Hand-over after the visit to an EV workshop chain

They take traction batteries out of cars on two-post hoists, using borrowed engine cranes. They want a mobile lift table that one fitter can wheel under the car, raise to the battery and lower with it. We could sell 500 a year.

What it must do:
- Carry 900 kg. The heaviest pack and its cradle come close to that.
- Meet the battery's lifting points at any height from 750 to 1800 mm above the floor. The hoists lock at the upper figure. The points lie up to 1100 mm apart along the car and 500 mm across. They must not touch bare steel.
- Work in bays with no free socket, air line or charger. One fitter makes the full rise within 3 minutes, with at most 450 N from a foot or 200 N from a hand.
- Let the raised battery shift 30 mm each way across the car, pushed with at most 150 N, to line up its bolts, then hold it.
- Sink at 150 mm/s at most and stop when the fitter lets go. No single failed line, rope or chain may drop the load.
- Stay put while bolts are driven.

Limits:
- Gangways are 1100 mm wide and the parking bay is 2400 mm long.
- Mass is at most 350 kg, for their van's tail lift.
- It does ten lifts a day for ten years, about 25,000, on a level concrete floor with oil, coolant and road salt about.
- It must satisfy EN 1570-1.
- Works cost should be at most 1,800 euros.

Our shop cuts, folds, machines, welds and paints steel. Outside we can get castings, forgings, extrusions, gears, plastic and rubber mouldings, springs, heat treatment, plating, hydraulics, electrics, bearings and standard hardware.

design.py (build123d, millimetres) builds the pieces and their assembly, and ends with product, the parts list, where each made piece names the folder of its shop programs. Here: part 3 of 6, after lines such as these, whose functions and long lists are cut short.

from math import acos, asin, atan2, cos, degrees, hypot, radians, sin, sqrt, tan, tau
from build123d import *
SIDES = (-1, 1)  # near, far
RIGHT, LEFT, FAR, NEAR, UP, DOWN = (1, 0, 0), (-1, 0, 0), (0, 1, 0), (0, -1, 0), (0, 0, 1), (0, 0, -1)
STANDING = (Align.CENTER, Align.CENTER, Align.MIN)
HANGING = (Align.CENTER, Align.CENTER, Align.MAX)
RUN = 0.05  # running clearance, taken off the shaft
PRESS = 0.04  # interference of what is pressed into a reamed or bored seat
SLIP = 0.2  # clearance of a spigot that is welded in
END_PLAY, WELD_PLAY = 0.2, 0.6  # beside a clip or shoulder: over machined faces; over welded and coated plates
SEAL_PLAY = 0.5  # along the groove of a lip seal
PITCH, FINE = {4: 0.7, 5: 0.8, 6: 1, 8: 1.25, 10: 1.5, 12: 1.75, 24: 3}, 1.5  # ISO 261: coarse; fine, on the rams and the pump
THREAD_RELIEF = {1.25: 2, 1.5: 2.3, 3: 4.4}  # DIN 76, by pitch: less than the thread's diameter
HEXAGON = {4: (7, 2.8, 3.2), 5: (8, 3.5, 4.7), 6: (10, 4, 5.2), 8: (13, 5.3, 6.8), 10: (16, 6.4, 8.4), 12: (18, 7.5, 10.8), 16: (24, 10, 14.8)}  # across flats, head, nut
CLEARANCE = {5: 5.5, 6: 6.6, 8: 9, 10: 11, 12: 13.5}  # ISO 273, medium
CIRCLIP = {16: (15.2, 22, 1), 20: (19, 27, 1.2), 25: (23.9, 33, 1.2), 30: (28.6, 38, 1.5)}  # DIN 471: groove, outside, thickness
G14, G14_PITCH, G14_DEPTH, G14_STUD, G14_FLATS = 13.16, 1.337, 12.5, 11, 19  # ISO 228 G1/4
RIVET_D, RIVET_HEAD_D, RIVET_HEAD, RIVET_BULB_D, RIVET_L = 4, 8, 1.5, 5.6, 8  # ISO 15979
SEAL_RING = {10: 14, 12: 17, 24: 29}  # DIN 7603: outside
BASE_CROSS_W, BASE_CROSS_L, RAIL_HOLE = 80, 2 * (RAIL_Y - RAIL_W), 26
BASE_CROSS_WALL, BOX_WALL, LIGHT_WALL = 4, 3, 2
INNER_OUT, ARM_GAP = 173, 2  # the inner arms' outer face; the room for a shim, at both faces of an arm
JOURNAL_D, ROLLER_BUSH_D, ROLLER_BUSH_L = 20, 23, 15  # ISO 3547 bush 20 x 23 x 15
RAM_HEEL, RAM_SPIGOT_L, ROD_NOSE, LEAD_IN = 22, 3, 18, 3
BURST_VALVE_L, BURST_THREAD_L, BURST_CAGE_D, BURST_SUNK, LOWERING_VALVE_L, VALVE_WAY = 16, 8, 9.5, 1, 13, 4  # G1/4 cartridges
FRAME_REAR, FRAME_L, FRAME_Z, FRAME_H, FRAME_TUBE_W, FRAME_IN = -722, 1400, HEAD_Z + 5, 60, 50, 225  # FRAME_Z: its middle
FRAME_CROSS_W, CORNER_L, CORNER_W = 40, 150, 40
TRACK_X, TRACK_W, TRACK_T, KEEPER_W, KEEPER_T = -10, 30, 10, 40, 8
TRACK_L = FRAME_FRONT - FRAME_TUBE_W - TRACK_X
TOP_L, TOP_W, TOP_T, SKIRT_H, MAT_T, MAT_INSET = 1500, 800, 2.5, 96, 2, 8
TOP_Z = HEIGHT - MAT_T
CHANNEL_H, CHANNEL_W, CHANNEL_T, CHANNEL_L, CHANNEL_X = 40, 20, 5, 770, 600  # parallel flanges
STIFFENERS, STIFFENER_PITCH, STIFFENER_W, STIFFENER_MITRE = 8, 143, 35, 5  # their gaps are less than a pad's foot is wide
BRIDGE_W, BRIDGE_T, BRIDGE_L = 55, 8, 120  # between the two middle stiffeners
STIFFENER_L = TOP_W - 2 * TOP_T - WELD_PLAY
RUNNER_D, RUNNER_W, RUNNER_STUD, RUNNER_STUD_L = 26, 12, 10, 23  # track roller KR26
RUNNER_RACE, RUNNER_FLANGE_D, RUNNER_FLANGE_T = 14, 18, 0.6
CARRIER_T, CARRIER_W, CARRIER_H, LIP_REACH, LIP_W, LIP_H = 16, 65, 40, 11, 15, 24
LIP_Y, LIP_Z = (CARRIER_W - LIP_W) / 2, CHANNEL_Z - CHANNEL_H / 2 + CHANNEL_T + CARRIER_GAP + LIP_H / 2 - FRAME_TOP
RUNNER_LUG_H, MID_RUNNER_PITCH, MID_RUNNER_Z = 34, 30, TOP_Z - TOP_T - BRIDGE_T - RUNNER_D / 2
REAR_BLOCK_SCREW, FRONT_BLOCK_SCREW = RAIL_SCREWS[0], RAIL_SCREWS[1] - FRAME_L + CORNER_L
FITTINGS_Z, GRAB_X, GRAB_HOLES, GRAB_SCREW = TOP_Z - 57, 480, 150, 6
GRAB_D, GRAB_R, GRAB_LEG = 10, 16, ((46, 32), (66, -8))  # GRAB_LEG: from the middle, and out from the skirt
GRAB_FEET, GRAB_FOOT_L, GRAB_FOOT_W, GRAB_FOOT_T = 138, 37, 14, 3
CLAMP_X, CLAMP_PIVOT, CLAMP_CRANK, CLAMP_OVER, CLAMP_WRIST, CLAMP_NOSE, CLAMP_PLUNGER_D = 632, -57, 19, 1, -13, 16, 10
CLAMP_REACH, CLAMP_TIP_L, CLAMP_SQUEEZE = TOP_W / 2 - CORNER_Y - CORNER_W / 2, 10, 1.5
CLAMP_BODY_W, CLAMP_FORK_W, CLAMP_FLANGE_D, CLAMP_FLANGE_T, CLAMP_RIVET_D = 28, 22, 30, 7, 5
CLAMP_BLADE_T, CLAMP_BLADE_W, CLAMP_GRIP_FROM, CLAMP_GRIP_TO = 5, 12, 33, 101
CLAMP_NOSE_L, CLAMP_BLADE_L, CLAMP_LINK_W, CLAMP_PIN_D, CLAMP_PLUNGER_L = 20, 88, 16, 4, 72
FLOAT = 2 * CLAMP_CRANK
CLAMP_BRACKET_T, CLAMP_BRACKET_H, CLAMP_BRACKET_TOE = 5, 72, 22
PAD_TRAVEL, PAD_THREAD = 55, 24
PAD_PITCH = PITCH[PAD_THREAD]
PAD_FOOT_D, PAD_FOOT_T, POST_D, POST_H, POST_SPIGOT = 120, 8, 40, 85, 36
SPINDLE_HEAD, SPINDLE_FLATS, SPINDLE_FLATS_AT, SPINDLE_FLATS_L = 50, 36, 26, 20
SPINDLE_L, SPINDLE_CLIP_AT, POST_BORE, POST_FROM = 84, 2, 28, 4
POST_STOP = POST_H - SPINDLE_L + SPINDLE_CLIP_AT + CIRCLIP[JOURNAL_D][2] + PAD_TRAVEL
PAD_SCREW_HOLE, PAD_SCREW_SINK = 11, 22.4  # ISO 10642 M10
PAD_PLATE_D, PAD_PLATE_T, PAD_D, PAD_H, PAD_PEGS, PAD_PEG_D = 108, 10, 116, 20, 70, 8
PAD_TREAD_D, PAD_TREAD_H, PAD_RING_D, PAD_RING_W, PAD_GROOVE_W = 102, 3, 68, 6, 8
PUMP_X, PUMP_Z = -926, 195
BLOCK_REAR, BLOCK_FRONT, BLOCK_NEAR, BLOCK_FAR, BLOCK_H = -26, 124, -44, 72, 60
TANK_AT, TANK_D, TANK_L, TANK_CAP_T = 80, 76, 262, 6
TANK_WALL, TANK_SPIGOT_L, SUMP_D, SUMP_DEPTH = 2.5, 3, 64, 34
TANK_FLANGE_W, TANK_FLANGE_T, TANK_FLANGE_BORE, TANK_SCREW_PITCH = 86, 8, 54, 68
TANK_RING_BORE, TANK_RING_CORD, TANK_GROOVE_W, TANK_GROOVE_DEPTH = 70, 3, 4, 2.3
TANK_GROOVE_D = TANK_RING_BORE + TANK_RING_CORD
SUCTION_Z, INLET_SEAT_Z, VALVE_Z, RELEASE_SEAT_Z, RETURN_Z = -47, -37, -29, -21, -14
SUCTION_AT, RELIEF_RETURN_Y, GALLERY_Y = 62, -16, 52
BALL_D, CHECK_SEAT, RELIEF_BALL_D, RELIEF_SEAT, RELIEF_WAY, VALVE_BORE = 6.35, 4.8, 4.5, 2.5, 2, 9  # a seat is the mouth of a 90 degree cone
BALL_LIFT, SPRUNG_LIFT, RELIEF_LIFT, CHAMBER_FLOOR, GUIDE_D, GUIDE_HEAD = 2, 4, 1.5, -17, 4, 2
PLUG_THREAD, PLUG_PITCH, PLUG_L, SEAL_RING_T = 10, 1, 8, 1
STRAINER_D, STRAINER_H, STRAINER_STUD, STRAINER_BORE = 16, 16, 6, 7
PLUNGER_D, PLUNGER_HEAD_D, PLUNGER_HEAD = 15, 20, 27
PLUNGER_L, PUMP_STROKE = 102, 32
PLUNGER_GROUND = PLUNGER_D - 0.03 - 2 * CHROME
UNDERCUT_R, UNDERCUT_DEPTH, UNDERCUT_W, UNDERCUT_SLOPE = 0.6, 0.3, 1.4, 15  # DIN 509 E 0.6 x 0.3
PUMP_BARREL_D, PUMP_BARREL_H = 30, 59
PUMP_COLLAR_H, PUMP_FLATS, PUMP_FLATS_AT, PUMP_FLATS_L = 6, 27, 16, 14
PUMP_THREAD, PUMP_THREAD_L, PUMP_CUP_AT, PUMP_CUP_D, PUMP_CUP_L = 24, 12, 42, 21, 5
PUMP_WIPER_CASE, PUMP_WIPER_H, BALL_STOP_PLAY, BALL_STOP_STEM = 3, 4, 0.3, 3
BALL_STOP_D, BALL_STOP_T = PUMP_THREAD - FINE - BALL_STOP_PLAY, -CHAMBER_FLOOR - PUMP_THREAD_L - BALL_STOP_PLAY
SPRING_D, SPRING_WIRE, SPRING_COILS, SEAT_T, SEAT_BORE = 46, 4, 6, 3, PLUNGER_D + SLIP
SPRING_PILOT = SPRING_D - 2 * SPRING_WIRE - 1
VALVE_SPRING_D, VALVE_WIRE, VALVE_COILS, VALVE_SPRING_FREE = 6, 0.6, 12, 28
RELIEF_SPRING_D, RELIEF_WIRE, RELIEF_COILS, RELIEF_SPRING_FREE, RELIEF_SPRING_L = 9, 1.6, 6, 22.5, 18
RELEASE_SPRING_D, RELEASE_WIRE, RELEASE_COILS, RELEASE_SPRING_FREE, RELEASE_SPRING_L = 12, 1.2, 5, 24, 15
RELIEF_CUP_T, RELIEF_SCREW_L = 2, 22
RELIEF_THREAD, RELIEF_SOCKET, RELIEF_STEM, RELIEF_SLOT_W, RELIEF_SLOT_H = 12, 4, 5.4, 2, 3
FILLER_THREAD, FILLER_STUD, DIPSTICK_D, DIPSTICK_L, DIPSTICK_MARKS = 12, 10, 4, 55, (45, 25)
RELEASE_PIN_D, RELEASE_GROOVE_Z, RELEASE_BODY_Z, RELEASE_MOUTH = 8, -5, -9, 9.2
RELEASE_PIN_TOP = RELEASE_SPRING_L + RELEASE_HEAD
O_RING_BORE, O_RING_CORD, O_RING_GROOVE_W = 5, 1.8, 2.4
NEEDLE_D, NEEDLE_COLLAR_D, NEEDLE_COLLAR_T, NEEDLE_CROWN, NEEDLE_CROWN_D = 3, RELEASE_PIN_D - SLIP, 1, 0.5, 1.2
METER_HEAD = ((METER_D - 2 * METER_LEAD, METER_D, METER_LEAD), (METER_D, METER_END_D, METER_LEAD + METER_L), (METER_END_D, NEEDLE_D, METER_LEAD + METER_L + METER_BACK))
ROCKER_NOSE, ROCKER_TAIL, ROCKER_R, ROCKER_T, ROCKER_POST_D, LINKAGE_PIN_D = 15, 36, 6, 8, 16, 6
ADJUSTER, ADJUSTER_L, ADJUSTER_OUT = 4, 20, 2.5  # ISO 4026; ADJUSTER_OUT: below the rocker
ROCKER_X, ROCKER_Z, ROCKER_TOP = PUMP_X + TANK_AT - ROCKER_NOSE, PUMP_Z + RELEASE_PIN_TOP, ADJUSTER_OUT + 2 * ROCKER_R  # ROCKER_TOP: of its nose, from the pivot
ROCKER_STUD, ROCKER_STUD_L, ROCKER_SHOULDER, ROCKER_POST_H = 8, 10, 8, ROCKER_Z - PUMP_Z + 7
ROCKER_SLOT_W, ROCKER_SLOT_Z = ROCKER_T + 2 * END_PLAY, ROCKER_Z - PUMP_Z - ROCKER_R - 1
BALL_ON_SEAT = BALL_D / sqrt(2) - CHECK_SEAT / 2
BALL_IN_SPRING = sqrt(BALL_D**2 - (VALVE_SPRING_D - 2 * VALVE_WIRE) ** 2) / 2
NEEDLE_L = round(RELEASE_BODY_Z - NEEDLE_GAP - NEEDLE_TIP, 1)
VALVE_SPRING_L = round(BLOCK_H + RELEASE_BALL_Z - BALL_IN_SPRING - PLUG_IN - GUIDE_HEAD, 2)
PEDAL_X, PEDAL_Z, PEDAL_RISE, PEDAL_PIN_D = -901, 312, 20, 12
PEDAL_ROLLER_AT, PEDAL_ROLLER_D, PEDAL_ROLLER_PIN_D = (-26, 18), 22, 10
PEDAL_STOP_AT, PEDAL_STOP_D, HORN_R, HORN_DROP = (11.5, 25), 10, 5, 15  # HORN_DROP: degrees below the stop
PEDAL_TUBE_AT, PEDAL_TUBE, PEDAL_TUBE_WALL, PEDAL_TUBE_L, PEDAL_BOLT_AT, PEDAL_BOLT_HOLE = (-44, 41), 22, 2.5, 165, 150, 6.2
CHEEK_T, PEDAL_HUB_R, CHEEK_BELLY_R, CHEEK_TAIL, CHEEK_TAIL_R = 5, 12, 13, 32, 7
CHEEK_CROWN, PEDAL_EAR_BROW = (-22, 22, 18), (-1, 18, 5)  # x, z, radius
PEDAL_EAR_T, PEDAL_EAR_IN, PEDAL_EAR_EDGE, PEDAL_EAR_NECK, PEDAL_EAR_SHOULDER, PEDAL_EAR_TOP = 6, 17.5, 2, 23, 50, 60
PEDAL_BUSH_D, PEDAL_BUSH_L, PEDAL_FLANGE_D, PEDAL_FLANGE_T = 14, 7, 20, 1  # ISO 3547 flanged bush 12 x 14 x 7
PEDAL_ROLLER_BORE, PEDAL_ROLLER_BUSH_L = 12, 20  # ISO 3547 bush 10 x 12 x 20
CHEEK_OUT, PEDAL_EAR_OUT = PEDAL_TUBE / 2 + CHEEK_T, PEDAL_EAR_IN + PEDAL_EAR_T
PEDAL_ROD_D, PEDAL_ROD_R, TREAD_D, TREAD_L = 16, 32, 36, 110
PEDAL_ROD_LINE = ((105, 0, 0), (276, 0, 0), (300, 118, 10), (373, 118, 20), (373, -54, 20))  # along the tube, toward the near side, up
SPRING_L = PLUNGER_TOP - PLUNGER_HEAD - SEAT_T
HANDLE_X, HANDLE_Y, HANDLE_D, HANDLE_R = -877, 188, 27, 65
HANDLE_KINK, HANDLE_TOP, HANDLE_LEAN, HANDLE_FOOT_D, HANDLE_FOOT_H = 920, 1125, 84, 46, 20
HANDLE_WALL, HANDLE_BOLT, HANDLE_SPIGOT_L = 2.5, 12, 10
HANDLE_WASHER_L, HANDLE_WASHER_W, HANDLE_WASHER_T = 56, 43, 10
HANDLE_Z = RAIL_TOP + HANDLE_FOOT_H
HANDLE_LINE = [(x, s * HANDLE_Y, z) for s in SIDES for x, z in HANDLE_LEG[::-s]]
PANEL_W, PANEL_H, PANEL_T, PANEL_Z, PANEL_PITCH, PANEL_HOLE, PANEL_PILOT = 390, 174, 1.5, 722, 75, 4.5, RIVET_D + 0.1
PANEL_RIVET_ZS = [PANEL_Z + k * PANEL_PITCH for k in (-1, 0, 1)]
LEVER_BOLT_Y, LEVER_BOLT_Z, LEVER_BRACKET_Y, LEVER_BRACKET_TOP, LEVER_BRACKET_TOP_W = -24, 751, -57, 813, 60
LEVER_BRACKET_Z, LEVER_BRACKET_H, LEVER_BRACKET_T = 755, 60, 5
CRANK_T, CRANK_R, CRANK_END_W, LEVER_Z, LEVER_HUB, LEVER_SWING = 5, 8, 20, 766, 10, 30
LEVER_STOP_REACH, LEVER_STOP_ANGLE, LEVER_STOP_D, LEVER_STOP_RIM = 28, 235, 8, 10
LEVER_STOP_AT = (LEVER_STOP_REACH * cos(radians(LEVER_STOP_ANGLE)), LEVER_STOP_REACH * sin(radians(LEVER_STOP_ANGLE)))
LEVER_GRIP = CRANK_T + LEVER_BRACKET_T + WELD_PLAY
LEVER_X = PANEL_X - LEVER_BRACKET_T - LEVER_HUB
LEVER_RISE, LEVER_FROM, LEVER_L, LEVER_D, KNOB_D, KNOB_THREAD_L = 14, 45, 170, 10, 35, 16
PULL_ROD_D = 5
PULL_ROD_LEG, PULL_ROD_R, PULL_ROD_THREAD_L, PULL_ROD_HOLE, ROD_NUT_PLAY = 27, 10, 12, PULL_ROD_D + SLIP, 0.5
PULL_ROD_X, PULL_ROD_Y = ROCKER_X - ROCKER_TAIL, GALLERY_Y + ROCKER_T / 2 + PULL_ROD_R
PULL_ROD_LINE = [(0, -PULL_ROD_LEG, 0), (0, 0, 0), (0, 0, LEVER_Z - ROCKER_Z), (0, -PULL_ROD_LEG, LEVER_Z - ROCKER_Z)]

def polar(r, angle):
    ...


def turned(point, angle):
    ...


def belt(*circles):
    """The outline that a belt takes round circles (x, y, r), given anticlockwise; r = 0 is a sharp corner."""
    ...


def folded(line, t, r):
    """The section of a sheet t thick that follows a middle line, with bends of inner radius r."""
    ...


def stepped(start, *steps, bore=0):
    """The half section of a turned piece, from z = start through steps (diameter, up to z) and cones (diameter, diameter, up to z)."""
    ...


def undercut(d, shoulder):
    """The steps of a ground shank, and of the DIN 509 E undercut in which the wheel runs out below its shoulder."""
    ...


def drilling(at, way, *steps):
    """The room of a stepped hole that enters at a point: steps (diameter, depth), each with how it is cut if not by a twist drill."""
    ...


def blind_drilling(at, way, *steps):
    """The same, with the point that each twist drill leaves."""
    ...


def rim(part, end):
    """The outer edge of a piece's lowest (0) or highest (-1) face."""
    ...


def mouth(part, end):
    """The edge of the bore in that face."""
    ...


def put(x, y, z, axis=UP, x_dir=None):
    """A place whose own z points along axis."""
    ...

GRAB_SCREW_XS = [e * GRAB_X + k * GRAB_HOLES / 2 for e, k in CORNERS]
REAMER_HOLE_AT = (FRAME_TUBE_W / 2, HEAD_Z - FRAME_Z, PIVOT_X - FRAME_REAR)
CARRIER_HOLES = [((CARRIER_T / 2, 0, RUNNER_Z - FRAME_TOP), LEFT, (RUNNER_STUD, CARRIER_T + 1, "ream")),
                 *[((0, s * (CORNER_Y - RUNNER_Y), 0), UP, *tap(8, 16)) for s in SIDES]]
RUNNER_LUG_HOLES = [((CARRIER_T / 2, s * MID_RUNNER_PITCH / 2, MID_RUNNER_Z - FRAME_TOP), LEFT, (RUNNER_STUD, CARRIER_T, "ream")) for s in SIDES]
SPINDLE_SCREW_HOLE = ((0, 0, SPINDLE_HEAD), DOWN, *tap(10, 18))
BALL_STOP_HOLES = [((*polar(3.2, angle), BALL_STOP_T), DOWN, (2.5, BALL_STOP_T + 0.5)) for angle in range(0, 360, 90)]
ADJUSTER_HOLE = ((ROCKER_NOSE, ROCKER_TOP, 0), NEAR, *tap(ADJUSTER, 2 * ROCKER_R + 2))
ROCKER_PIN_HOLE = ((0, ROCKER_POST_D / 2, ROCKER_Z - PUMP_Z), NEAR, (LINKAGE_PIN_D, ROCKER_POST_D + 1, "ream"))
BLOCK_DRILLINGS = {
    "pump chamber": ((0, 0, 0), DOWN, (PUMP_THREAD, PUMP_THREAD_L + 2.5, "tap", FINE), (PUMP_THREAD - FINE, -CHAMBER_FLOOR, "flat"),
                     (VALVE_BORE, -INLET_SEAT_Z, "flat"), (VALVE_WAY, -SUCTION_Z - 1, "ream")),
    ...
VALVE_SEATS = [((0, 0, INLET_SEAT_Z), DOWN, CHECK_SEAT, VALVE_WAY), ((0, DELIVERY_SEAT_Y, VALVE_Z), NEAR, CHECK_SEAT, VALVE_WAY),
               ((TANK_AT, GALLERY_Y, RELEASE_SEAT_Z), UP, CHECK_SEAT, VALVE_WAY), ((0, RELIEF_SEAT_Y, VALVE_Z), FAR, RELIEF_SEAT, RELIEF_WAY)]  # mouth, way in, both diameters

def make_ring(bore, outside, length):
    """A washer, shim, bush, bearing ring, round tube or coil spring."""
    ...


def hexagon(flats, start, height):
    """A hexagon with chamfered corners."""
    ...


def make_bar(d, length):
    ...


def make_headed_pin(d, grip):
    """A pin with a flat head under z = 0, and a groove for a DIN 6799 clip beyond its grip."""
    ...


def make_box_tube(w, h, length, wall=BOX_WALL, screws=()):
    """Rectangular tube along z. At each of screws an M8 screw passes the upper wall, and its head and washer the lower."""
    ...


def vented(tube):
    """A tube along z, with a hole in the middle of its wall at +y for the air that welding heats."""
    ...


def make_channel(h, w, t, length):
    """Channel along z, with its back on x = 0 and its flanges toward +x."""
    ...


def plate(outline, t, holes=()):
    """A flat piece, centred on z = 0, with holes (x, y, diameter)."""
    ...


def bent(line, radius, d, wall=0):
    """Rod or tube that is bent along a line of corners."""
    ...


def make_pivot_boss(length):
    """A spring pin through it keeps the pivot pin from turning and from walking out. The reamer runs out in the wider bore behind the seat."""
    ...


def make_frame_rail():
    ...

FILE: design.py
def make_far_frame_rail():
    """Both bosses and lugs are reamed in line through its hole."""
    with BuildPart() as part:
        add(make_frame_rail())
        add(drilling(REAMER_HOLE_AT, LEFT, (RAIL_HOLE, FRAME_TUBE_W)), mode=Mode.SUBTRACT)
    return part.part


def make_frame_end():
    return vented(make_box_tube(FRAME_TUBE_W, FRAME_H, 2 * FRAME_IN, LIGHT_WALL))


def make_frame_cross_tube():
    return vented(make_box_tube(FRAME_CROSS_W, FRAME_H, 2 * FRAME_IN))


def make_rear_corner_block():
    return make_box_tube(CORNER_W, FRAME_H, CORNER_L, screws=[REAR_BLOCK_SCREW])


def make_front_corner_block():
    return make_box_tube(CORNER_W, FRAME_H, CORNER_L, screws=[FRONT_BLOCK_SCREW])


def tube_cap(width):
    """It stands back from the tube's sides by half a wall, for a corner weld."""
    with BuildPart() as part:
        with BuildSketch():
            RectangleRounded(width - BOX_WALL, FRAME_H - BOX_WALL, BOX_WALL)
        extrude(amount=BOX_WALL)
    return part.part


def make_corner_cap():
    """Closes a frame rail and the corner block beside it."""
    return tube_cap(FRAME_TUBE_W + CORNER_W)


def make_block_cap():
    return tube_cap(CORNER_W)


def make_frame_boss():
    return make_pivot_boss(FRAME_IN - INNER_OUT - ARM_GAP)


def make_track():
    with BuildPart() as part:
        Box(TRACK_L, TRACK_W, TRACK_T, align=(Align.MIN, Align.CENTER, Align.MIN))
    return part.part


def make_keeper():
    """Lies under an upper roller, so that the frame can't tip off."""
    with BuildPart() as part:
        Box(TRACK_L, KEEPER_W, KEEPER_T, align=(Align.MIN, Align.CENTER, Align.MAX))
    return part.part


def make_roller_carrier():
    """Stands on the upper frame and holds a KR26 track roller; its two lips run in the top's channel and hold it down."""
    with BuildPart() as part:
        Box(CARRIER_T, CARRIER_W, CARRIER_H, align=STANDING)
        with Locations(*[(CARRIER_T / 2, s * LIP_Y, LIP_Z) for s in SIDES]):
            Box(LIP_REACH, LIP_W, LIP_H, align=(Align.MIN, Align.CENTER, Align.CENTER))
        for hole in CARRIER_HOLES:
            add(blind_drilling(*hole), mode=Mode.SUBTRACT)
    return part.part


def make_runner_lug():
    """Stands across a frame rail, with a KR26 track roller on each face to carry the middle of the top."""
    with BuildPart() as part:
        Box(CARRIER_T, FRAME_TUBE_W, RUNNER_LUG_H, align=STANDING)
        for hole in RUNNER_LUG_HOLES:
            add(drilling(*hole), mode=Mode.SUBTRACT)
    return part.part


def make_runner_stud():
    with BuildPart() as part:
        revolve(stepped(-RUNNER_STUD_L, (RUNNER_STUD, -CARRIER_T), (RUNNER_STUD - RUN, 0), (RUNNER_FLANGE_D, RUNNER_FLANGE_T),
                        (RUNNER_RACE, RUNNER_FLANGE_T + RUNNER_W), (RUNNER_FLANGE_D, 2 * RUNNER_FLANGE_T + RUNNER_W)), Axis.Z)
    return part.part


def make_runner_ring():
    with BuildPart() as part:
        revolve(stepped(RUNNER_FLANGE_T, (RUNNER_D, RUNNER_FLANGE_T + RUNNER_W), bore=RUNNER_RACE + RUN), Axis.Z)
        chamfer(rim(part, 0) + rim(part, -1), 0.5)
    return part.part


def make_top():
    """A tray folded from one sheet, its upper face at z = 0; the long skirts cover the ends of the short ones."""
    mid, bend = TOP_T / 2, 2 * TOP_T  # each corner is relieved where two bends meet
    with BuildPart() as part:
        for plane, across, along in ((Plane.YZ, TOP_W, TOP_L), (Plane.XZ, TOP_L, TOP_W)):
            side = across / 2 - mid
            extrude(plane * folded([(-side, -SKIRT_H), (-side, -mid), (side, -mid), (side, -SKIRT_H)], TOP_T, TOP_T), along / 2 - bend, both=True)
        with Locations(*[(0, s * (TOP_W / 2 - mid), -bend) for s in SIDES]):
            Box(TOP_L, TOP_T, SKIRT_H - bend, align=HANGING)
        with Locations(*[(e * (TOP_L / 2 - mid), 0, -bend) for e in SIDES]):
            Box(TOP_T, TOP_W - 2 * TOP_T - 0.4, SKIRT_H - bend, align=HANGING)
        for e in SIDES:
            add(drilling((e * CLAMP_X, -TOP_W / 2, FITTINGS_Z - TOP_Z), FAR, (CLAMP_NOSE + 0.5, TOP_W)), mode=Mode.SUBTRACT)
        for x in GRAB_SCREW_XS:
            add(drilling((x, -TOP_W / 2, FITTINGS_Z - TOP_Z), FAR, (CLEARANCE[GRAB_SCREW], TOP_W)), mode=Mode.SUBTRACT)
    return part.part


def make_top_channel():
    return make_channel(CHANNEL_H, CHANNEL_W, CHANNEL_T, CHANNEL_L)


def make_top_stiffener():
    """A rib from one long skirt to the other, with its underside at +y; its mitred ends clear the top's bends."""
    side, back = STIFFENER_W / 2, STIFFENER_W * tan(radians(STIFFENER_MITRE))
    with BuildPart() as part:
        add(make_box_tube(STIFFENER_W, STIFFENER_W, STIFFENER_L, LIGHT_WALL))
        with BuildSketch(Plane.YZ):
            Polygon((side, 0), (side, STIFFENER_L), (-side, STIFFENER_L - back), (-side, back), align=None)
        extrude(amount=STIFFENER_W, both=True, mode=Mode.INTERSECT)
    return part.part


def make_top_bridge():
    """It joins the two middle stiffeners over a frame rail, and rides on the two track rollers there."""
    with BuildPart() as part:
        Box(BRIDGE_W, BRIDGE_T, BRIDGE_L)
    return part.part


def make_clamp_bracket():
    """An angle about a clamp's axis. One leg backs the skirt; the other ties it to the channel, and its end stops the top on a corner block."""
    mid = CLAMP_BRACKET_T / 2
    heel = CHANNEL_X - CLAMP_X - mid
    with BuildPart() as part:
        extrude(folded([(CLAMP_BRACKET_TOE, mid), (heel, mid), (heel, CLAMP_REACH - TOP_T - FLOAT)], CLAMP_BRACKET_T, CLAMP_BRACKET_T), CLAMP_BRACKET_H / 2, both=True)
        add(drilling((0, 0, 0), FAR, (CLAMP_NOSE + 1, CLAMP_BRACKET_T)), mode=Mode.SUBTRACT)
    return part.part


def make_mat():
    with BuildPart() as part:
        with BuildSketch():
            RectangleRounded(TOP_L - 2 * MAT_INSET, TOP_W - 2 * MAT_INSET, 5)
        extrude(amount=MAT_T)
    return part.part


def make_grab_handle():
    with BuildPart() as part:
        add(bent([(s * x, 0, z) for s in SIDES for x, z in GRAB_LEG[::s]], GRAB_R, GRAB_D))
        split(bisect_by=Plane.XY.offset(1))
        with BuildSketch():
            with GridLocations(GRAB_FEET, 0, 2, 1):
                RectangleRounded(GRAB_FOOT_L, GRAB_FOOT_W, 3)
            with GridLocations(GRAB_HOLES, 0, 2, 1):
                Circle(CLEARANCE[GRAB_SCREW] / 2, mode=Mode.SUBTRACT)
        extrude(amount=GRAB_FOOT_T)
    return part.part


# A push-pull toggle clamp lies about its plunger's axis, y pointing in through the skirt.


def make_clamp_body():
    """A fork on a threaded nose; the edge of its bridge stops the opened lever."""
    bridge, length = CLAMP_PIVOT + CLAMP_BLADE_W / 2, CLAMP_FLANGE_T + CLAMP_NOSE_L
    with BuildPart() as part:
        with BuildSketch(Plane.YZ):
            add(belt((CLAMP_PIVOT, 0, 7), (-CLAMP_FLANGE_T, -4, 0), (-CLAMP_FLANGE_T, 10, 0), (bridge, 10, 0)))
            with Locations((CLAMP_PIVOT, 0)):
                Circle(CLAMP_RIVET_D / 2 + RUN, mode=Mode.SUBTRACT)
        extrude(amount=CLAMP_BODY_W / 2, both=True)
        with BuildSketch(Plane.YZ):
            Polygon((0, -10), (0, 7), (bridge, 7), (bridge, 12), (CLAMP_PIVOT - 10, 12), (CLAMP_PIVOT - 10, -10), align=None)
        extrude(amount=CLAMP_FORK_W / 2, both=True, mode=Mode.SUBTRACT)
        add(drilling((0, -CLAMP_FLANGE_T, 0), FAR, (CLAMP_FLANGE_D, CLAMP_FLANGE_T), (CLAMP_NOSE, length)))
        add(drilling((0, -CLAMP_FLANGE_T, 0), FAR, (CLAMP_PLUNGER_D + RUN, length)), mode=Mode.SUBTRACT)
    return part.part


def make_clamp_lever():
    """Two cranked strips that close to one blade, about the lever's pivot."""
    blade, inner, outer = CLAMP_BLADE_T / 2, CLAMP_LINK_W / 2, (CLAMP_FORK_W - END_PLAY) / 2
    with BuildPart() as part:
        with BuildSketch(Plane.YZ):
            add(belt((0, 0, CLAMP_BLADE_W / 2), (CLAMP_CRANK, CLAMP_OVER, CLAMP_BLADE_W / 2)))
            Rectangle(CLAMP_BLADE_W, CLAMP_BLADE_L, align=(Align.CENTER, Align.MAX))
            with Locations((CLAMP_CRANK, CLAMP_OVER)):
                Circle(CLAMP_PIN_D / 2 + RUN, mode=Mode.SUBTRACT)
        extrude(amount=CLAMP_FORK_W / 2, both=True)
        with BuildSketch(Plane.XZ):
            Polygon((0, -CLAMP_GRIP_TO), (blade, -CLAMP_GRIP_TO), (blade, -28), (outer, -15), (outer, 10), (inner, 10), (inner, -14), (0, -26), align=None)
            mirror(about=Plane.YZ)
        extrude(amount=2 * CLAMP_CRANK, both=True, mode=Mode.INTERSECT)
        for s in SIDES:
            add(drilling((s * (CLAMP_BODY_W / 2 + 2.5), 0, 0), (-s, 0, 0), (8, 2.4), (CLAMP_RIVET_D, 7)))
    return part.part


def make_clamp_grip():
    with BuildPart() as part:
        with BuildSketch(Plane.XZ) as half:
            Polygon((0, -CLAMP_GRIP_TO), (10.5, -CLAMP_GRIP_TO), (9, -CLAMP_GRIP_FROM), (0, -CLAMP_GRIP_FROM), align=None)
            fillet(half.vertices().sort_by(Axis.X)[-1], 8)
        revolve(axis=Axis.Z)
        fillet(rim(part, -1), 2)
        Box(CLAMP_BLADE_T, CLAMP_BLADE_W, CLAMP_BLADE_L, align=HANGING, mode=Mode.SUBTRACT)
    return part.part

def make_clamp_link():
    """About the plunger's wrist pin."""
    crank = (CLAMP_PIVOT + CLAMP_CRANK - CLAMP_WRIST, CLAMP_OVER)
    with BuildPart() as part:
        extrude(Plane.YZ * belt((0, 0, 4.5), (*crank, 4.5)), (CLAMP_LINK_W - END_PLAY) / 2, both=True)
        Box(CLAMP_PLUNGER_D + END_PLAY, 80, 20, mode=Mode.SUBTRACT)
        add(drilling((-CLAMP_LINK_W / 2, 0, 0), RIGHT, (CLAMP_PIN_D + 2 * RUN, CLAMP_LINK_W)), mode=Mode.SUBTRACT)
        add(drilling((END_PLAY - CLAMP_FORK_W / 2, *crank), RIGHT, (CLAMP_PIN_D, CLAMP_FORK_W - 2 * END_PLAY)))
    return part.part


def make_clamp_plunger():
    """With its M8 spindle and lock nut, along z from the wrist pin."""
    with BuildPart() as part:
        revolve(stepped(-5, (CLAMP_PLUNGER_D, CLAMP_PLUNGER_L), (8, CLAMP_REACH - CLAMP_WRIST - CLAMP_TIP_L / 2)), Axis.Z)
        add(hexagon(HEXAGON[8][0], CLAMP_PLUNGER_L, 4))
        add(drilling((END_PLAY - CLAMP_LINK_W / 2, 0, 0), RIGHT, (CLAMP_PIN_D, CLAMP_LINK_W - 2 * END_PLAY)))
    return part.part


def make_clamp_tip():
    with BuildPart() as part:
        Cone(8, 6, CLAMP_TIP_L + CLAMP_SQUEEZE, align=STANDING)
        Cylinder(4, CLAMP_TIP_L / 2, align=STANDING, mode=Mode.SUBTRACT)
    return part.part


# ---------------------------------------------------------------- Pads


def make_pad_foot():
    return make_ring(POST_SPIGOT, PAD_FOOT_D, PAD_FOOT_T)


def make_pad_post():
    """Tapped M24 at the top; the spindle's circlip rises in the bore below and stops on its end."""
    with BuildPart() as part:
        revolve(stepped(POST_FROM, (POST_SPIGOT - SLIP, PAD_FOOT_T), (POST_D, POST_H), bore=PAD_THREAD), Axis.Z)
        chamfer(rim(part, 0) + rim(part, -1), 0.5)
        Cylinder(POST_BORE / 2, POST_STOP, align=STANDING, mode=Mode.SUBTRACT)
    return part.part


def make_pad_spindle():
    groove, _, clip_t = CIRCLIP[JOURNAL_D]
    clip = SPINDLE_CLIP_AT - SPINDLE_L
    with BuildPart() as part:
        revolve(stepped(-SPINDLE_L, (JOURNAL_D, clip), (groove, clip + clip_t + 0.1), (JOURNAL_D, clip + 4), (JOURNAL_D, PAD_THREAD, clip + 6),
                        (PAD_THREAD, -2 * PAD_PITCH), (PAD_THREAD - THREAD_RELIEF[PAD_PITCH], 0), (POST_D, SPINDLE_HEAD)), Axis.Z)
        chamfer(rim(part, 0) + rim(part, -1) + rim(part, -2), 0.5)
        with Locations(*[(0, s * (SPINDLE_FLATS + POST_D) / 2, SPINDLE_FLATS_AT) for s in SIDES]):  # flats for a spanner
            Box(POST_D, POST_D, SPINDLE_FLATS_L, mode=Mode.SUBTRACT)
        add(blind_drilling(*SPINDLE_SCREW_HOLE), mode=Mode.SUBTRACT)
    return part.part


def make_pad_plate():
    with BuildPart() as part:
        Cylinder(PAD_PLATE_D / 2, PAD_PLATE_T, align=STANDING)
        with Locations((0, 0, PAD_PLATE_T)):
            CounterSinkHole(PAD_SCREW_HOLE / 2, PAD_SCREW_SINK / 2, counter_sink_angle=90)
        with GridLocations(PAD_PEGS, 0, 2, 1):
            Hole(PAD_PEG_D / 2)
    return part.part


def make_pad_rubber():
    """A cap over the plate, with a raised tread that is grooved crosswise."""
    with BuildPart() as part:
        revolve(stepped(0, (PAD_D, PAD_H - PAD_TREAD_H), (PAD_TREAD_D, PAD_H)), Axis.Z)
        fillet(rim(part, -2), 2)
        Cylinder(PAD_PLATE_D / 2, PAD_PLATE_T, align=STANDING, mode=Mode.SUBTRACT)
        with GridLocations(PAD_PEGS, 0, 2, 1):
            Cylinder(PAD_PEG_D / 2, PAD_PLATE_T, align=STANDING)
        with BuildSketch(Plane.XY.offset(PAD_H)):
            Circle(PAD_RING_D / 2)
            Circle(PAD_RING_D / 2 - PAD_RING_W, mode=Mode.SUBTRACT)
            Rectangle(PAD_D, PAD_GROOVE_W)
            Rectangle(PAD_GROOVE_W, PAD_D)
        extrude(amount=-PAD_TREAD_H, mode=Mode.SUBTRACT)
    return part.part


# ---------------------------------------------------------------- Pump


def make_valve_block():
    """It holds the pump chamber, the valves and the tank's sump, which both returns enter from the side, under the oil."""
    with BuildPart() as part:
        with Locations((BLOCK_REAR, BLOCK_NEAR, -BLOCK_H)):
            Box(BLOCK_FRONT - BLOCK_REAR, BLOCK_FAR - BLOCK_NEAR, BLOCK_H, align=Align.MIN)
        with Locations((TANK_AT, 0)):
            Cylinder(SUMP_D / 2, SUMP_DEPTH, align=HANGING, mode=Mode.SUBTRACT)
        with Locations((TANK_AT, 0, -TANK_GROOVE_DEPTH)):
            add(make_ring(TANK_GROOVE_D - TANK_GROOVE_W, TANK_GROOVE_D + TANK_GROOVE_W, TANK_GROOVE_DEPTH), mode=Mode.SUBTRACT)
        for hole in BLOCK_DRILLINGS.values():
            add(blind_drilling(*hole), mode=Mode.SUBTRACT)
        for at, way, d, _ in VALVE_SEATS:
            with Locations(put(*at, way)):
                Cone(d / 2, 0, d / 2, align=STANDING, mode=Mode.SUBTRACT)
        with Locations((TANK_AT, GALLERY_Y)):  # lead-in for the release pin's O-ring
            CounterSinkHole(RELEASE_PIN_D / 2, RELEASE_MOUTH / 2, depth=2, counter_sink_angle=60)
    return part.part


def make_lowering_valve():
    """G1/4 cartridge under the hose's stud: it passes the pump's oil freely and limits the return; its spool is left out."""
    with BuildPart() as part:
        revolve(stepped(0, (G14, LOWERING_VALVE_L), bore=VALVE_WAY), Axis.Z)
        chamfer(rim(part, 0) + rim(part, -1), 0.5)
        Box(G14, 1.5, 2, align=STANDING, mode=Mode.SUBTRACT)
    return part.part


def make_tank_flange():
    """The tank unscrews by it for cleaning. Its inner edge overhangs the sump as a baffle."""
    with BuildPart() as part:
        with BuildSketch():
            RectangleRounded(TANK_FLANGE_W, TANK_FLANGE_W, TANK_FLANGE_T / 2)
            Circle(TANK_FLANGE_BORE / 2, mode=Mode.SUBTRACT)
            with GridLocations(TANK_SCREW_PITCH, TANK_SCREW_PITCH, 2, 2):
                Circle(CLEARANCE[8] / 2, mode=Mode.SUBTRACT)
        extrude(amount=TANK_FLANGE_T)
    return part.part


def make_tank_tube():
    return make_ring(TANK_D - 2 * TANK_WALL, TANK_D, TANK_L - TANK_FLANGE_T)


def make_tank_cap():
    with BuildPart() as part:
        revolve(stepped(-TANK_SPIGOT_L, (TANK_D - 2 * TANK_WALL - SLIP, 0), (TANK_D, TANK_CAP_T), bore=FILLER_THREAD), Axis.Z)  # tapped M12 x 1.5
        fillet(rim(part, -1), 3)
    return part.part


def make_filler_plug():
    """The tank breathes through it. With the table down, the oil stands between the two grooves of its dipstick."""
    head = SEAL_RING[FILLER_THREAD]
    marks = [step for z in DIPSTICK_MARKS for step in ((DIPSTICK_D, -z - 1), (DIPSTICK_D - 1, -z))]
    with BuildPart() as part:
        revolve(stepped(-DIPSTICK_L, *marks, (DIPSTICK_D, -FILLER_STUD), (FILLER_THREAD, 0), (head, 4), (FILLER_THREAD, 7)), Axis.Z)
        add(hexagon(head, 7, 6))
        add(drilling((0, 3.5, -FILLER_STUD), UP, (2.5, FILLER_STUD + 8)), mode=Mode.SUBTRACT)
        add(drilling((0, 3.5, 5.5), FAR, (2, head)), mode=Mode.SUBTRACT)
    return part.part


def make_strainer():
    """A thimble that screws into the sump's floor; the gauze over its four windows is left out."""
    with BuildPart() as part:
        revolve(stepped(-STRAINER_STUD, (PLUG_THREAD, 0), (STRAINER_D, STRAINER_H)), Axis.Z)
        add(hexagon(10, STRAINER_H, 4))
        add(drilling((0, 0, -STRAINER_STUD), UP, (STRAINER_BORE, STRAINER_STUD + STRAINER_H - 1)), mode=Mode.SUBTRACT)
        with Locations((0, 0, 4)), PolarLocations(0, 2, angular_range=180):
            Box(STRAINER_D, STRAINER_D / 2, STRAINER_H - 5, align=STANDING, mode=Mode.SUBTRACT)
    return part.part


def make_plug():
    """DIN 908 M10 x 1."""
    with BuildPart() as part:
        revolve(stepped(-PLUG_L, (PLUG_THREAD, 0), (SEAL_RING[PLUG_THREAD], 3)), Axis.Z)
        with BuildSketch(Plane.XY.offset(3)):
            RegularPolygon(2.5, 6, major_radius=False)
        extrude(amount=-5, mode=Mode.SUBTRACT)
    return part.part


def make_pump_barrel():
    """A collar over its sealing washer centres the pedal spring's foot."""
    with BuildPart() as part:
        revolve(stepped(-PUMP_THREAD_L, (PUMP_THREAD, SEAL_RING_T - 2 * FINE), (PUMP_THREAD - THREAD_RELIEF[FINE], SEAL_RING_T),
                        (SPRING_PILOT, PUMP_COLLAR_H), (PUMP_BARREL_D, PUMP_BARREL_H), bore=PLUNGER_D), Axis.Z)
        chamfer(rim(part, 0) + rim(part, -1), 1)
        with Locations((0, 0, PUMP_CUP_AT)):
            Cylinder(PUMP_CUP_D / 2, PUMP_CUP_L + SEAL_PLAY, align=STANDING, mode=Mode.SUBTRACT)
        add(drilling((0, 0, PUMP_BARREL_H), DOWN, (PUMP_CUP_D, PUMP_WIPER_H)), mode=Mode.SUBTRACT)
        chamfer(mouth(part, -2) + mouth(part, -1), 0.5)
        with Locations(*[(0, s * (PUMP_FLATS + PUMP_BARREL_D) / 2, PUMP_FLATS_AT) for s in SIDES]):  # flats for a spanner
            Box(PUMP_BARREL_D, PUMP_BARREL_D, PUMP_FLATS_L, mode=Mode.SUBTRACT)
    return part.part


def make_ball_stop():
    """It lies captive under the pump barrel, which seats on its copper washer only; its stem limits the inlet ball's lift."""
    tip = round(INLET_SEAT_Z + BALL_ON_SEAT + BALL_D / 2 + BALL_LIFT - CHAMBER_FLOOR, 2)
    with BuildPart() as part:
        revolve(stepped(tip, (BALL_STOP_STEM, 0), (BALL_STOP_D, BALL_STOP_T)), Axis.Z)
        for hole in BALL_STOP_HOLES:
            add(drilling(*hole), mode=Mode.SUBTRACT)
    return part.part


def make_plunger():
    """A cone leads it through the seals."""
    with BuildPart() as part:
        revolve(stepped(-PLUNGER_L, (PLUNGER_D - 2, PLUNGER_GROUND, LEAD_IN - PLUNGER_L), *undercut(PLUNGER_GROUND, -PLUNGER_HEAD), (PLUNGER_HEAD_D, 0)), Axis.Z)
        fillet(mouth(part, 1), UNDERCUT_R)
        chamfer(rim(part, -1), 1)
    return part.part


def make_spring_seat():
    with BuildPart() as part:
        revolve(stepped(PUMP_BARREL_H + PUMP_STROKE - SPRING_L, (SPRING_PILOT, 0), (SPRING_D, SEAT_T), bore=SEAT_BORE), Axis.Z)
        chamfer(rim(part, -1), 1.5)
        chamfer(mouth(part, -1), UNDERCUT_R)
    return part.part


def make_pedal_spring():
    """It draws the plunger up for the next stroke, and lifts the pedal to its stop."""
    return make_ring(SPRING_D - 2 * SPRING_WIRE, SPRING_D, SPRING_L)


def make_valve_spring():
    """It seats the delivery or the release ball."""
    return make_ring(VALVE_SPRING_D - 2 * VALVE_WIRE, VALVE_SPRING_D, VALVE_SPRING_L)


def make_spring_guide():
    """Its head lies on a plug; its stem keeps a valve spring straight and limits the ball's lift."""
    tip = round(VALVE_SPRING_L + BALL_IN_SPRING - BALL_D / 2 - SPRUNG_LIFT, 2)
    with BuildPart() as part:
        revolve(stepped(-GUIDE_HEAD, (VALVE_BORE - SLIP, 0), (GUIDE_D, tip)), Axis.Z)
        chamfer(rim(part, -1), 0.5)
    return part.part


def make_relief_spring():
    """Its 123 N on the 2.5 seat are 250 bar."""
    return make_ring(RELIEF_SPRING_D - 2 * RELIEF_WIRE, RELIEF_SPRING_D, RELIEF_SPRING_L)


def make_relief_cup():
    """Its socket keeps the ball in line with the seat, and its stem guides the spring and limits the lift."""
    with BuildPart() as part:
        revolve(stepped(0, (RELIEF_SPRING_D, RELIEF_CUP_T), (RELIEF_STEM, RELIEF_CUP_T + RELIEF_SPRING_L - RELIEF_LIFT)), Axis.Z)
        chamfer(rim(part, -1), 0.5)
        Cone(RELIEF_SOCKET / 2, 0, RELIEF_SOCKET / 2, align=STANDING, mode=Mode.SUBTRACT)
    return part.part


def make_relief_screw():
    with BuildPart() as part:
        Cylinder(RELIEF_THREAD / 2, RELIEF_SCREW_L, align=STANDING)
        chamfer(rim(part, 0) + rim(part, -1), 1)
        with Locations((0, 0, RELIEF_SCREW_L)):
            Box(RELIEF_SLOT_W, RELIEF_THREAD, RELIEF_SLOT_H, align=HANGING, mode=Mode.SUBTRACT)
    return part.part


def make_cap_nut():
    """DIN 1587 M12 x 1.5."""
    with BuildPart() as part:
        Cylinder(8.55, 24, align=STANDING)
        fillet(rim(part, -1), 8.2)
        add(hexagon(18, 0, 9.6))
        Cylinder(6, 14.4, align=STANDING, mode=Mode.SUBTRACT)
    return part.part


def make_release_pin():
    """About the valve block's top face; its groove takes an O-ring 5 x 1.8, and its flat end pushes the needle."""
    body, half = RELEASE_PIN_D - RUN, O_RING_GROOVE_W / 2
    with BuildPart() as part:
        revolve(stepped(RELEASE_BODY_Z, (body, RELEASE_GROOVE_Z - half), (O_RING_BORE, RELEASE_GROOVE_Z + half), *undercut(body, RELEASE_SPRING_L),
                        (RELEASE_SPRING_D, RELEASE_PIN_TOP)), Axis.Z)
        fillet(mouth(part, -2), UNDERCUT_R)
        chamfer(rim(part, 0) + rim(part, -1), 0.5)
    return part.part


def make_release_needle(head=METER_HEAD):
    """It stands loose on the release ball and is pushed on its crown, so no side load reaches it. Its head fills the reamed way behind the seat and takes
    over the ball's load as the ball cracks; its taper then meters the oil, from a creep to full flow, over 30 of the knob's travel."""
    collar = NEEDLE_L - NEEDLE_CROWN
    with BuildPart() as part:
        revolve(stepped(0, *head, (NEEDLE_D, collar - NEEDLE_COLLAR_T), (NEEDLE_COLLAR_D, collar), (NEEDLE_COLLAR_D, NEEDLE_CROWN_D, NEEDLE_L)), Axis.Z)
    return part.part


def make_release_spring():
    """It lifts the pin clear of the needle against the O-ring's friction, so that the table stops when the lever is let go."""
    return make_ring(RELEASE_SPRING_D - 2 * RELEASE_WIRE, RELEASE_SPRING_D, RELEASE_SPRING_L)


def make_rocker_post():
    """It is turned until its fork lines up with the release pin, and locked by a nut."""
    pitch = PITCH[ROCKER_STUD]
    with BuildPart() as part:
        revolve(stepped(-ROCKER_STUD_L, (ROCKER_STUD, ROCKER_SHOULDER - 2 * pitch), (ROCKER_STUD - THREAD_RELIEF[pitch], ROCKER_SHOULDER), (ROCKER_POST_D, ROCKER_POST_H)), Axis.Z)
        chamfer(rim(part, 0) + rim(part, -1), 0.8)
        with Locations((0, 0, ROCKER_SLOT_Z)):
            Box(2 * ROCKER_POST_D, ROCKER_SLOT_W, ROCKER_POST_H, align=STANDING, mode=Mode.SUBTRACT)
        add(drilling(*ROCKER_PIN_HOLE), mode=Mode.SUBTRACT)
    return part.part


def make_rocker():
    """A locked screw in its nose presses the release pin, and takes up the errors of handle and pull rod.
    The nose is cranked, so that the screw's tip lies level with the pivot and does not wipe across the pin."""
    with BuildPart() as part:
        with BuildSketch() as outline:
            add(belt((-ROCKER_TAIL, 0, ROCKER_R), (0, 0, ROCKER_R), (ROCKER_R, ROCKER_TOP, 0), (0, ROCKER_TOP - ROCKER_R, ROCKER_R)))
            with Locations((0, ADJUSTER_OUT)):
                Rectangle(ROCKER_NOSE + ADJUSTER + 1, 2 * ROCKER_R, align=Align.MIN)
            fillet([*outline.vertices().group_by(Axis.X)[-1], outline.vertices().sort_by_distance((ROCKER_R, ADJUSTER_OUT))[0]], 1.5)
        extrude(amount=ROCKER_T / 2, both=True)
        Hole(LINKAGE_PIN_D / 2)
        with Locations((-ROCKER_TAIL, 0)):
            Hole(PULL_ROD_HOLE / 2)
        add(drilling(*ADJUSTER_HOLE), mode=Mode.SUBTRACT)
    return part.part


def make_rocker_pin():
    return make_headed_pin(LINKAGE_PIN_D, ROCKER_POST_D + END_PLAY)


# ---------------------------------------------------------------- Pedal


def make_pedal_ear():
    """About the pedal's pivot; its straight edge is welded to the tank."""
    tank = round(PUMP_X + TANK_AT - sqrt(TANK_D**2 / 4 - PEDAL_EAR_IN**2) - PEDAL_X, 1)
    with BuildPart() as part:
        with BuildSketch():
            add(belt((0, 0, PEDAL_HUB_R), (tank, -PEDAL_HUB_R, 0), (tank, PEDAL_EAR_NECK, 0), PEDAL_EAR_BROW))
            Polygon((PEDAL_EAR_EDGE, 0), (tank, 0), (tank, PEDAL_EAR_TOP), (PEDAL_EAR_EDGE, PEDAL_EAR_SHOULDER), align=None)
            Circle(PEDAL_PIN_D / 2, mode=Mode.SUBTRACT)
            with Locations(PEDAL_STOP_AT):
                Circle((PEDAL_STOP_D + SLIP) / 2, mode=Mode.SUBTRACT)
        extrude(amount=PEDAL_EAR_T / 2, both=True)
    return part.part


def make_pedal_cheek():
    """Its horn meets the stop pin when the pedal is up."""
    horn = Vector(PEDAL_STOP_AT) - polar(PEDAL_STOP_D / 2 + HORN_R, HORN_DROP)
    tail = Vector(PEDAL_TUBE_AT) - polar(CHEEK_TAIL, -PEDAL_RISE)
    outline = belt((0, 0, PEDAL_HUB_R), (horn.X, horn.Y, HORN_R), CHEEK_CROWN, (tail.X, tail.Y, CHEEK_TAIL_R), (*PEDAL_ROLLER_AT, CHEEK_BELLY_R))
    return plate(outline, CHEEK_T, [(0, 0, PEDAL_BUSH_D), (*PEDAL_ROLLER_AT, PEDAL_ROLLER_PIN_D)])


def make_pedal_bush():
    """Its flange, under z = 0, runs against a pedal ear."""
    with BuildPart() as part:
        revolve(stepped(-PEDAL_FLANGE_T, (PEDAL_FLANGE_D, 0), (PEDAL_BUSH_D + PRESS, PEDAL_BUSH_L - PEDAL_FLANGE_T), bore=PEDAL_PIN_D), Axis.Z)
        chamfer(rim(part, -1), 0.4)
    return part.part


def make_pedal_stop():
    return make_bar(PEDAL_STOP_D, 2 * PEDAL_EAR_OUT)


def make_pedal_tube():
    with BuildPart() as part:
        add(make_box_tube(PEDAL_TUBE, PEDAL_TUBE, PEDAL_TUBE_L, PEDAL_TUBE_WALL))
        add(drilling((-PEDAL_TUBE, 0, PEDAL_BOLT_AT), RIGHT, (PEDAL_BOLT_HOLE, 2 * PEDAL_TUBE)), mode=Mode.SUBTRACT)
    return part.part


def make_pedal_rod():
    with BuildPart() as part:
        add(bent(PEDAL_ROD_LINE, PEDAL_ROD_R, PEDAL_ROD_D))
        add(drilling((PEDAL_BOLT_AT, -PEDAL_ROD_D, 0), FAR, (PEDAL_BOLT_HOLE, 2 * PEDAL_ROD_D)), mode=Mode.SUBTRACT)
    return part.part


def make_tread():
    """A ribbed rubber grip; its closed end lies 5 beyond the rod's, at z = 0."""
    with BuildPart() as part:
        revolve(stepped(-5, (TREAD_D, TREAD_L - 5)), Axis.Z)
        fillet(rim(part, 0) + rim(part, -1), 4)
        for z in range(5, TREAD_L - 15, 9):
            revolve(stepped(z, (TREAD_D + 2, z + 3), bore=TREAD_D - 3), Axis.Z, mode=Mode.SUBTRACT)
        Cylinder(PEDAL_ROD_D / 2 - 0.2, TREAD_L, align=STANDING, mode=Mode.SUBTRACT)
    return part.part


def make_pedal_roller():
    with BuildPart() as part:
        Cylinder(PEDAL_ROLLER_D / 2, PEDAL_TUBE - 1)
        chamfer(rim(part, 0) + rim(part, -1), 0.5)
        Hole(PEDAL_ROLLER_BORE / 2)
    return part.part


def make_pedal_pin():
    return make_headed_pin(PEDAL_PIN_D, 2 * PEDAL_EAR_OUT + WELD_PLAY)


def make_pedal_roller_pin():
    return make_headed_pin(PEDAL_ROLLER_PIN_D, 2 * CHEEK_OUT + WELD_PLAY)


# ---------------------------------------------------------------- Push handle and release lever


def make_push_handle():
    """Stands on its feet at z = 0."""
    with BuildPart() as part:
        add(bent(HANDLE_LINE, HANDLE_R, HANDLE_D, HANDLE_WALL))
        for s in SIDES:
            for z in PANEL_RIVET_ZS:
                add(drilling((0, s * HANDLE_Y, z - HANDLE_Z), RIGHT, (PANEL_PILOT, HANDLE_D)), mode=Mode.SUBTRACT)
    return part.part


def make_handle_foot():
    with BuildPart() as part:
        revolve(stepped(0, (HANDLE_FOOT_D, HANDLE_FOOT_H), (HANDLE_D - 2 * HANDLE_WALL - SLIP, HANDLE_FOOT_H + HANDLE_SPIGOT_L), bore=HANDLE_BOLT), Axis.Z)  # tapped M12
        chamfer(rim(part, -2), 4)
        chamfer(rim(part, -1), 1)
    return part.part


def make_handle_washer():
    """A thick plate that spreads the foot's moment over the handle bracket's web."""
    with BuildPart() as part:
        with BuildSketch():
            RectangleRounded(HANDLE_WASHER_L, HANDLE_WASHER_W, HANDLE_WASHER_T / 2)
            Circle(CLEARANCE[HANDLE_BOLT] / 2, mode=Mode.SUBTRACT)
        extrude(amount=HANDLE_WASHER_T)
    return part.part


def make_panel():
    with BuildPart() as part:
        with BuildSketch():
            RectangleRounded(PANEL_W, PANEL_H, 3)
            with GridLocations(2 * HANDLE_Y, PANEL_PITCH, 2, 3):
                Circle(PANEL_HOLE / 2, mode=Mode.SUBTRACT)
            with Locations((LEVER_BOLT_Y, LEVER_BOLT_Z - PANEL_Z)):
                Circle(CLEARANCE[8] / 2, mode=Mode.SUBTRACT)
        extrude(amount=PANEL_T)
    return part.part


def make_panel_rivet():
    """A blind rivet as set: its bulb bears on the bore of the handle's leg."""
    bore = HANDLE_D / 2 - HANDLE_WALL
    grip = PANEL_T + HANDLE_D / 2 - sqrt(bore**2 - RIVET_BULB_D**2 / 4)
    with BuildPart() as part:
        revolve(stepped(-RIVET_L, (RIVET_D, RIVET_BULB_D, -grip - 1), (RIVET_BULB_D, -grip), (PANEL_PILOT, 0), (RIVET_HEAD_D, RIVET_HEAD), bore=RIVET_D / 2), Axis.Z)
        fillet(rim(part, -1), RIVET_HEAD - 0.2)
    return part.part


def make_lever_bracket():
    """A bridge between the handle's legs, about the middle of the panel that lies on it."""
    end = round(HANDLE_Y - sqrt(LEVER_BRACKET_T * (HANDLE_D - LEVER_BRACKET_T)), 1)
    with BuildPart() as part:
        with BuildSketch() as outline:
            with Locations((0, LEVER_BRACKET_Z - PANEL_Z)):
                Rectangle(2 * end, LEVER_BRACKET_H)
                with Locations((LEVER_BRACKET_Y, 0)):
                    Rectangle(LEVER_BRACKET_TOP_W, LEVER_BRACKET_TOP - LEVER_BRACKET_Z, align=Align.MIN)
            fillet(outline.vertices().filter_by_position(Axis.X, 1 - end, end - 1), 3)
            with Locations((LEVER_BOLT_Y, LEVER_BOLT_Z - PANEL_Z)):
                Circle(CLEARANCE[8] / 2, mode=Mode.SUBTRACT)
        extrude(amount=-LEVER_BRACKET_T)
    return part.part


def make_lever_lug():
    """About the lever's pivot; its straight edge is welded to the bracket."""
    x, z = LEVER_STOP_AT
    outline = belt((0, 0, CRANK_R), (x, z, LEVER_STOP_RIM), (LEVER_HUB, z - LEVER_STOP_RIM, 0), (LEVER_HUB, CRANK_R, 0))
    return plate(outline, LEVER_BRACKET_T, [(0, 0, LINKAGE_PIN_D), (x, z, LEVER_STOP_D + SLIP)])


def make_lever_stop():
    return make_bar(LEVER_STOP_D, round(LEVER_GRIP) + 2)


def make_lever_crank():
    """A pin in its curved slot limits the swing."""
    play = degrees(SLIP / 2 / LEVER_STOP_REACH)
    end = [(*turned((-LEVER_FROM, -s * CRANK_END_W / 2), -LEVER_RISE), 0) for s in SIDES]
    with BuildPart() as part:
        with BuildSketch():
            add(belt((0, 0, CRANK_R), *end, *[(*turned(LEVER_STOP_AT, swing), LEVER_STOP_RIM) for swing in (0, LEVER_SWING)]))
            Circle(LINKAGE_PIN_D / 2, mode=Mode.SUBTRACT)
            with Locations((PULL_ROD_X - LEVER_X, 0)):
                Circle(PULL_ROD_HOLE / 2, mode=Mode.SUBTRACT)
            SlotArc(Edge.make_circle(LEVER_STOP_REACH, start_angle=LEVER_STOP_ANGLE + play, end_angle=LEVER_STOP_ANGLE + LEVER_SWING - play), LEVER_STOP_D + SLIP, mode=Mode.SUBTRACT)
        extrude(amount=CRANK_T / 2, both=True)
    return part.part


def make_lever_rod():
    """Its end is threaded M10 for the knob."""
    with BuildPart() as part:
        Cylinder(LEVER_D / 2, LEVER_L - LEVER_FROM - 2, align=STANDING)
        chamfer(rim(part, -1), 0.8)
    return part.part


def make_knob():
    """A ball knob; its threaded brass insert is drawn in one with it."""
    with BuildPart() as part:
        Sphere(KNOB_D / 2)
        split(bisect_by=Plane.XY.offset(-KNOB_THREAD_L))
        Cylinder(LEVER_D / 2, KNOB_THREAD_L, align=HANGING, mode=Mode.SUBTRACT)
    return part.part


def make_lever_pin():
    return make_headed_pin(LINKAGE_PIN_D, LEVER_GRIP)


def make_pull_rod():
    """Both legs are threaded M5, for lock nuts that leave them free to turn."""
    return bent(PULL_ROD_LINE, PULL_ROD_R, PULL_ROD_D)
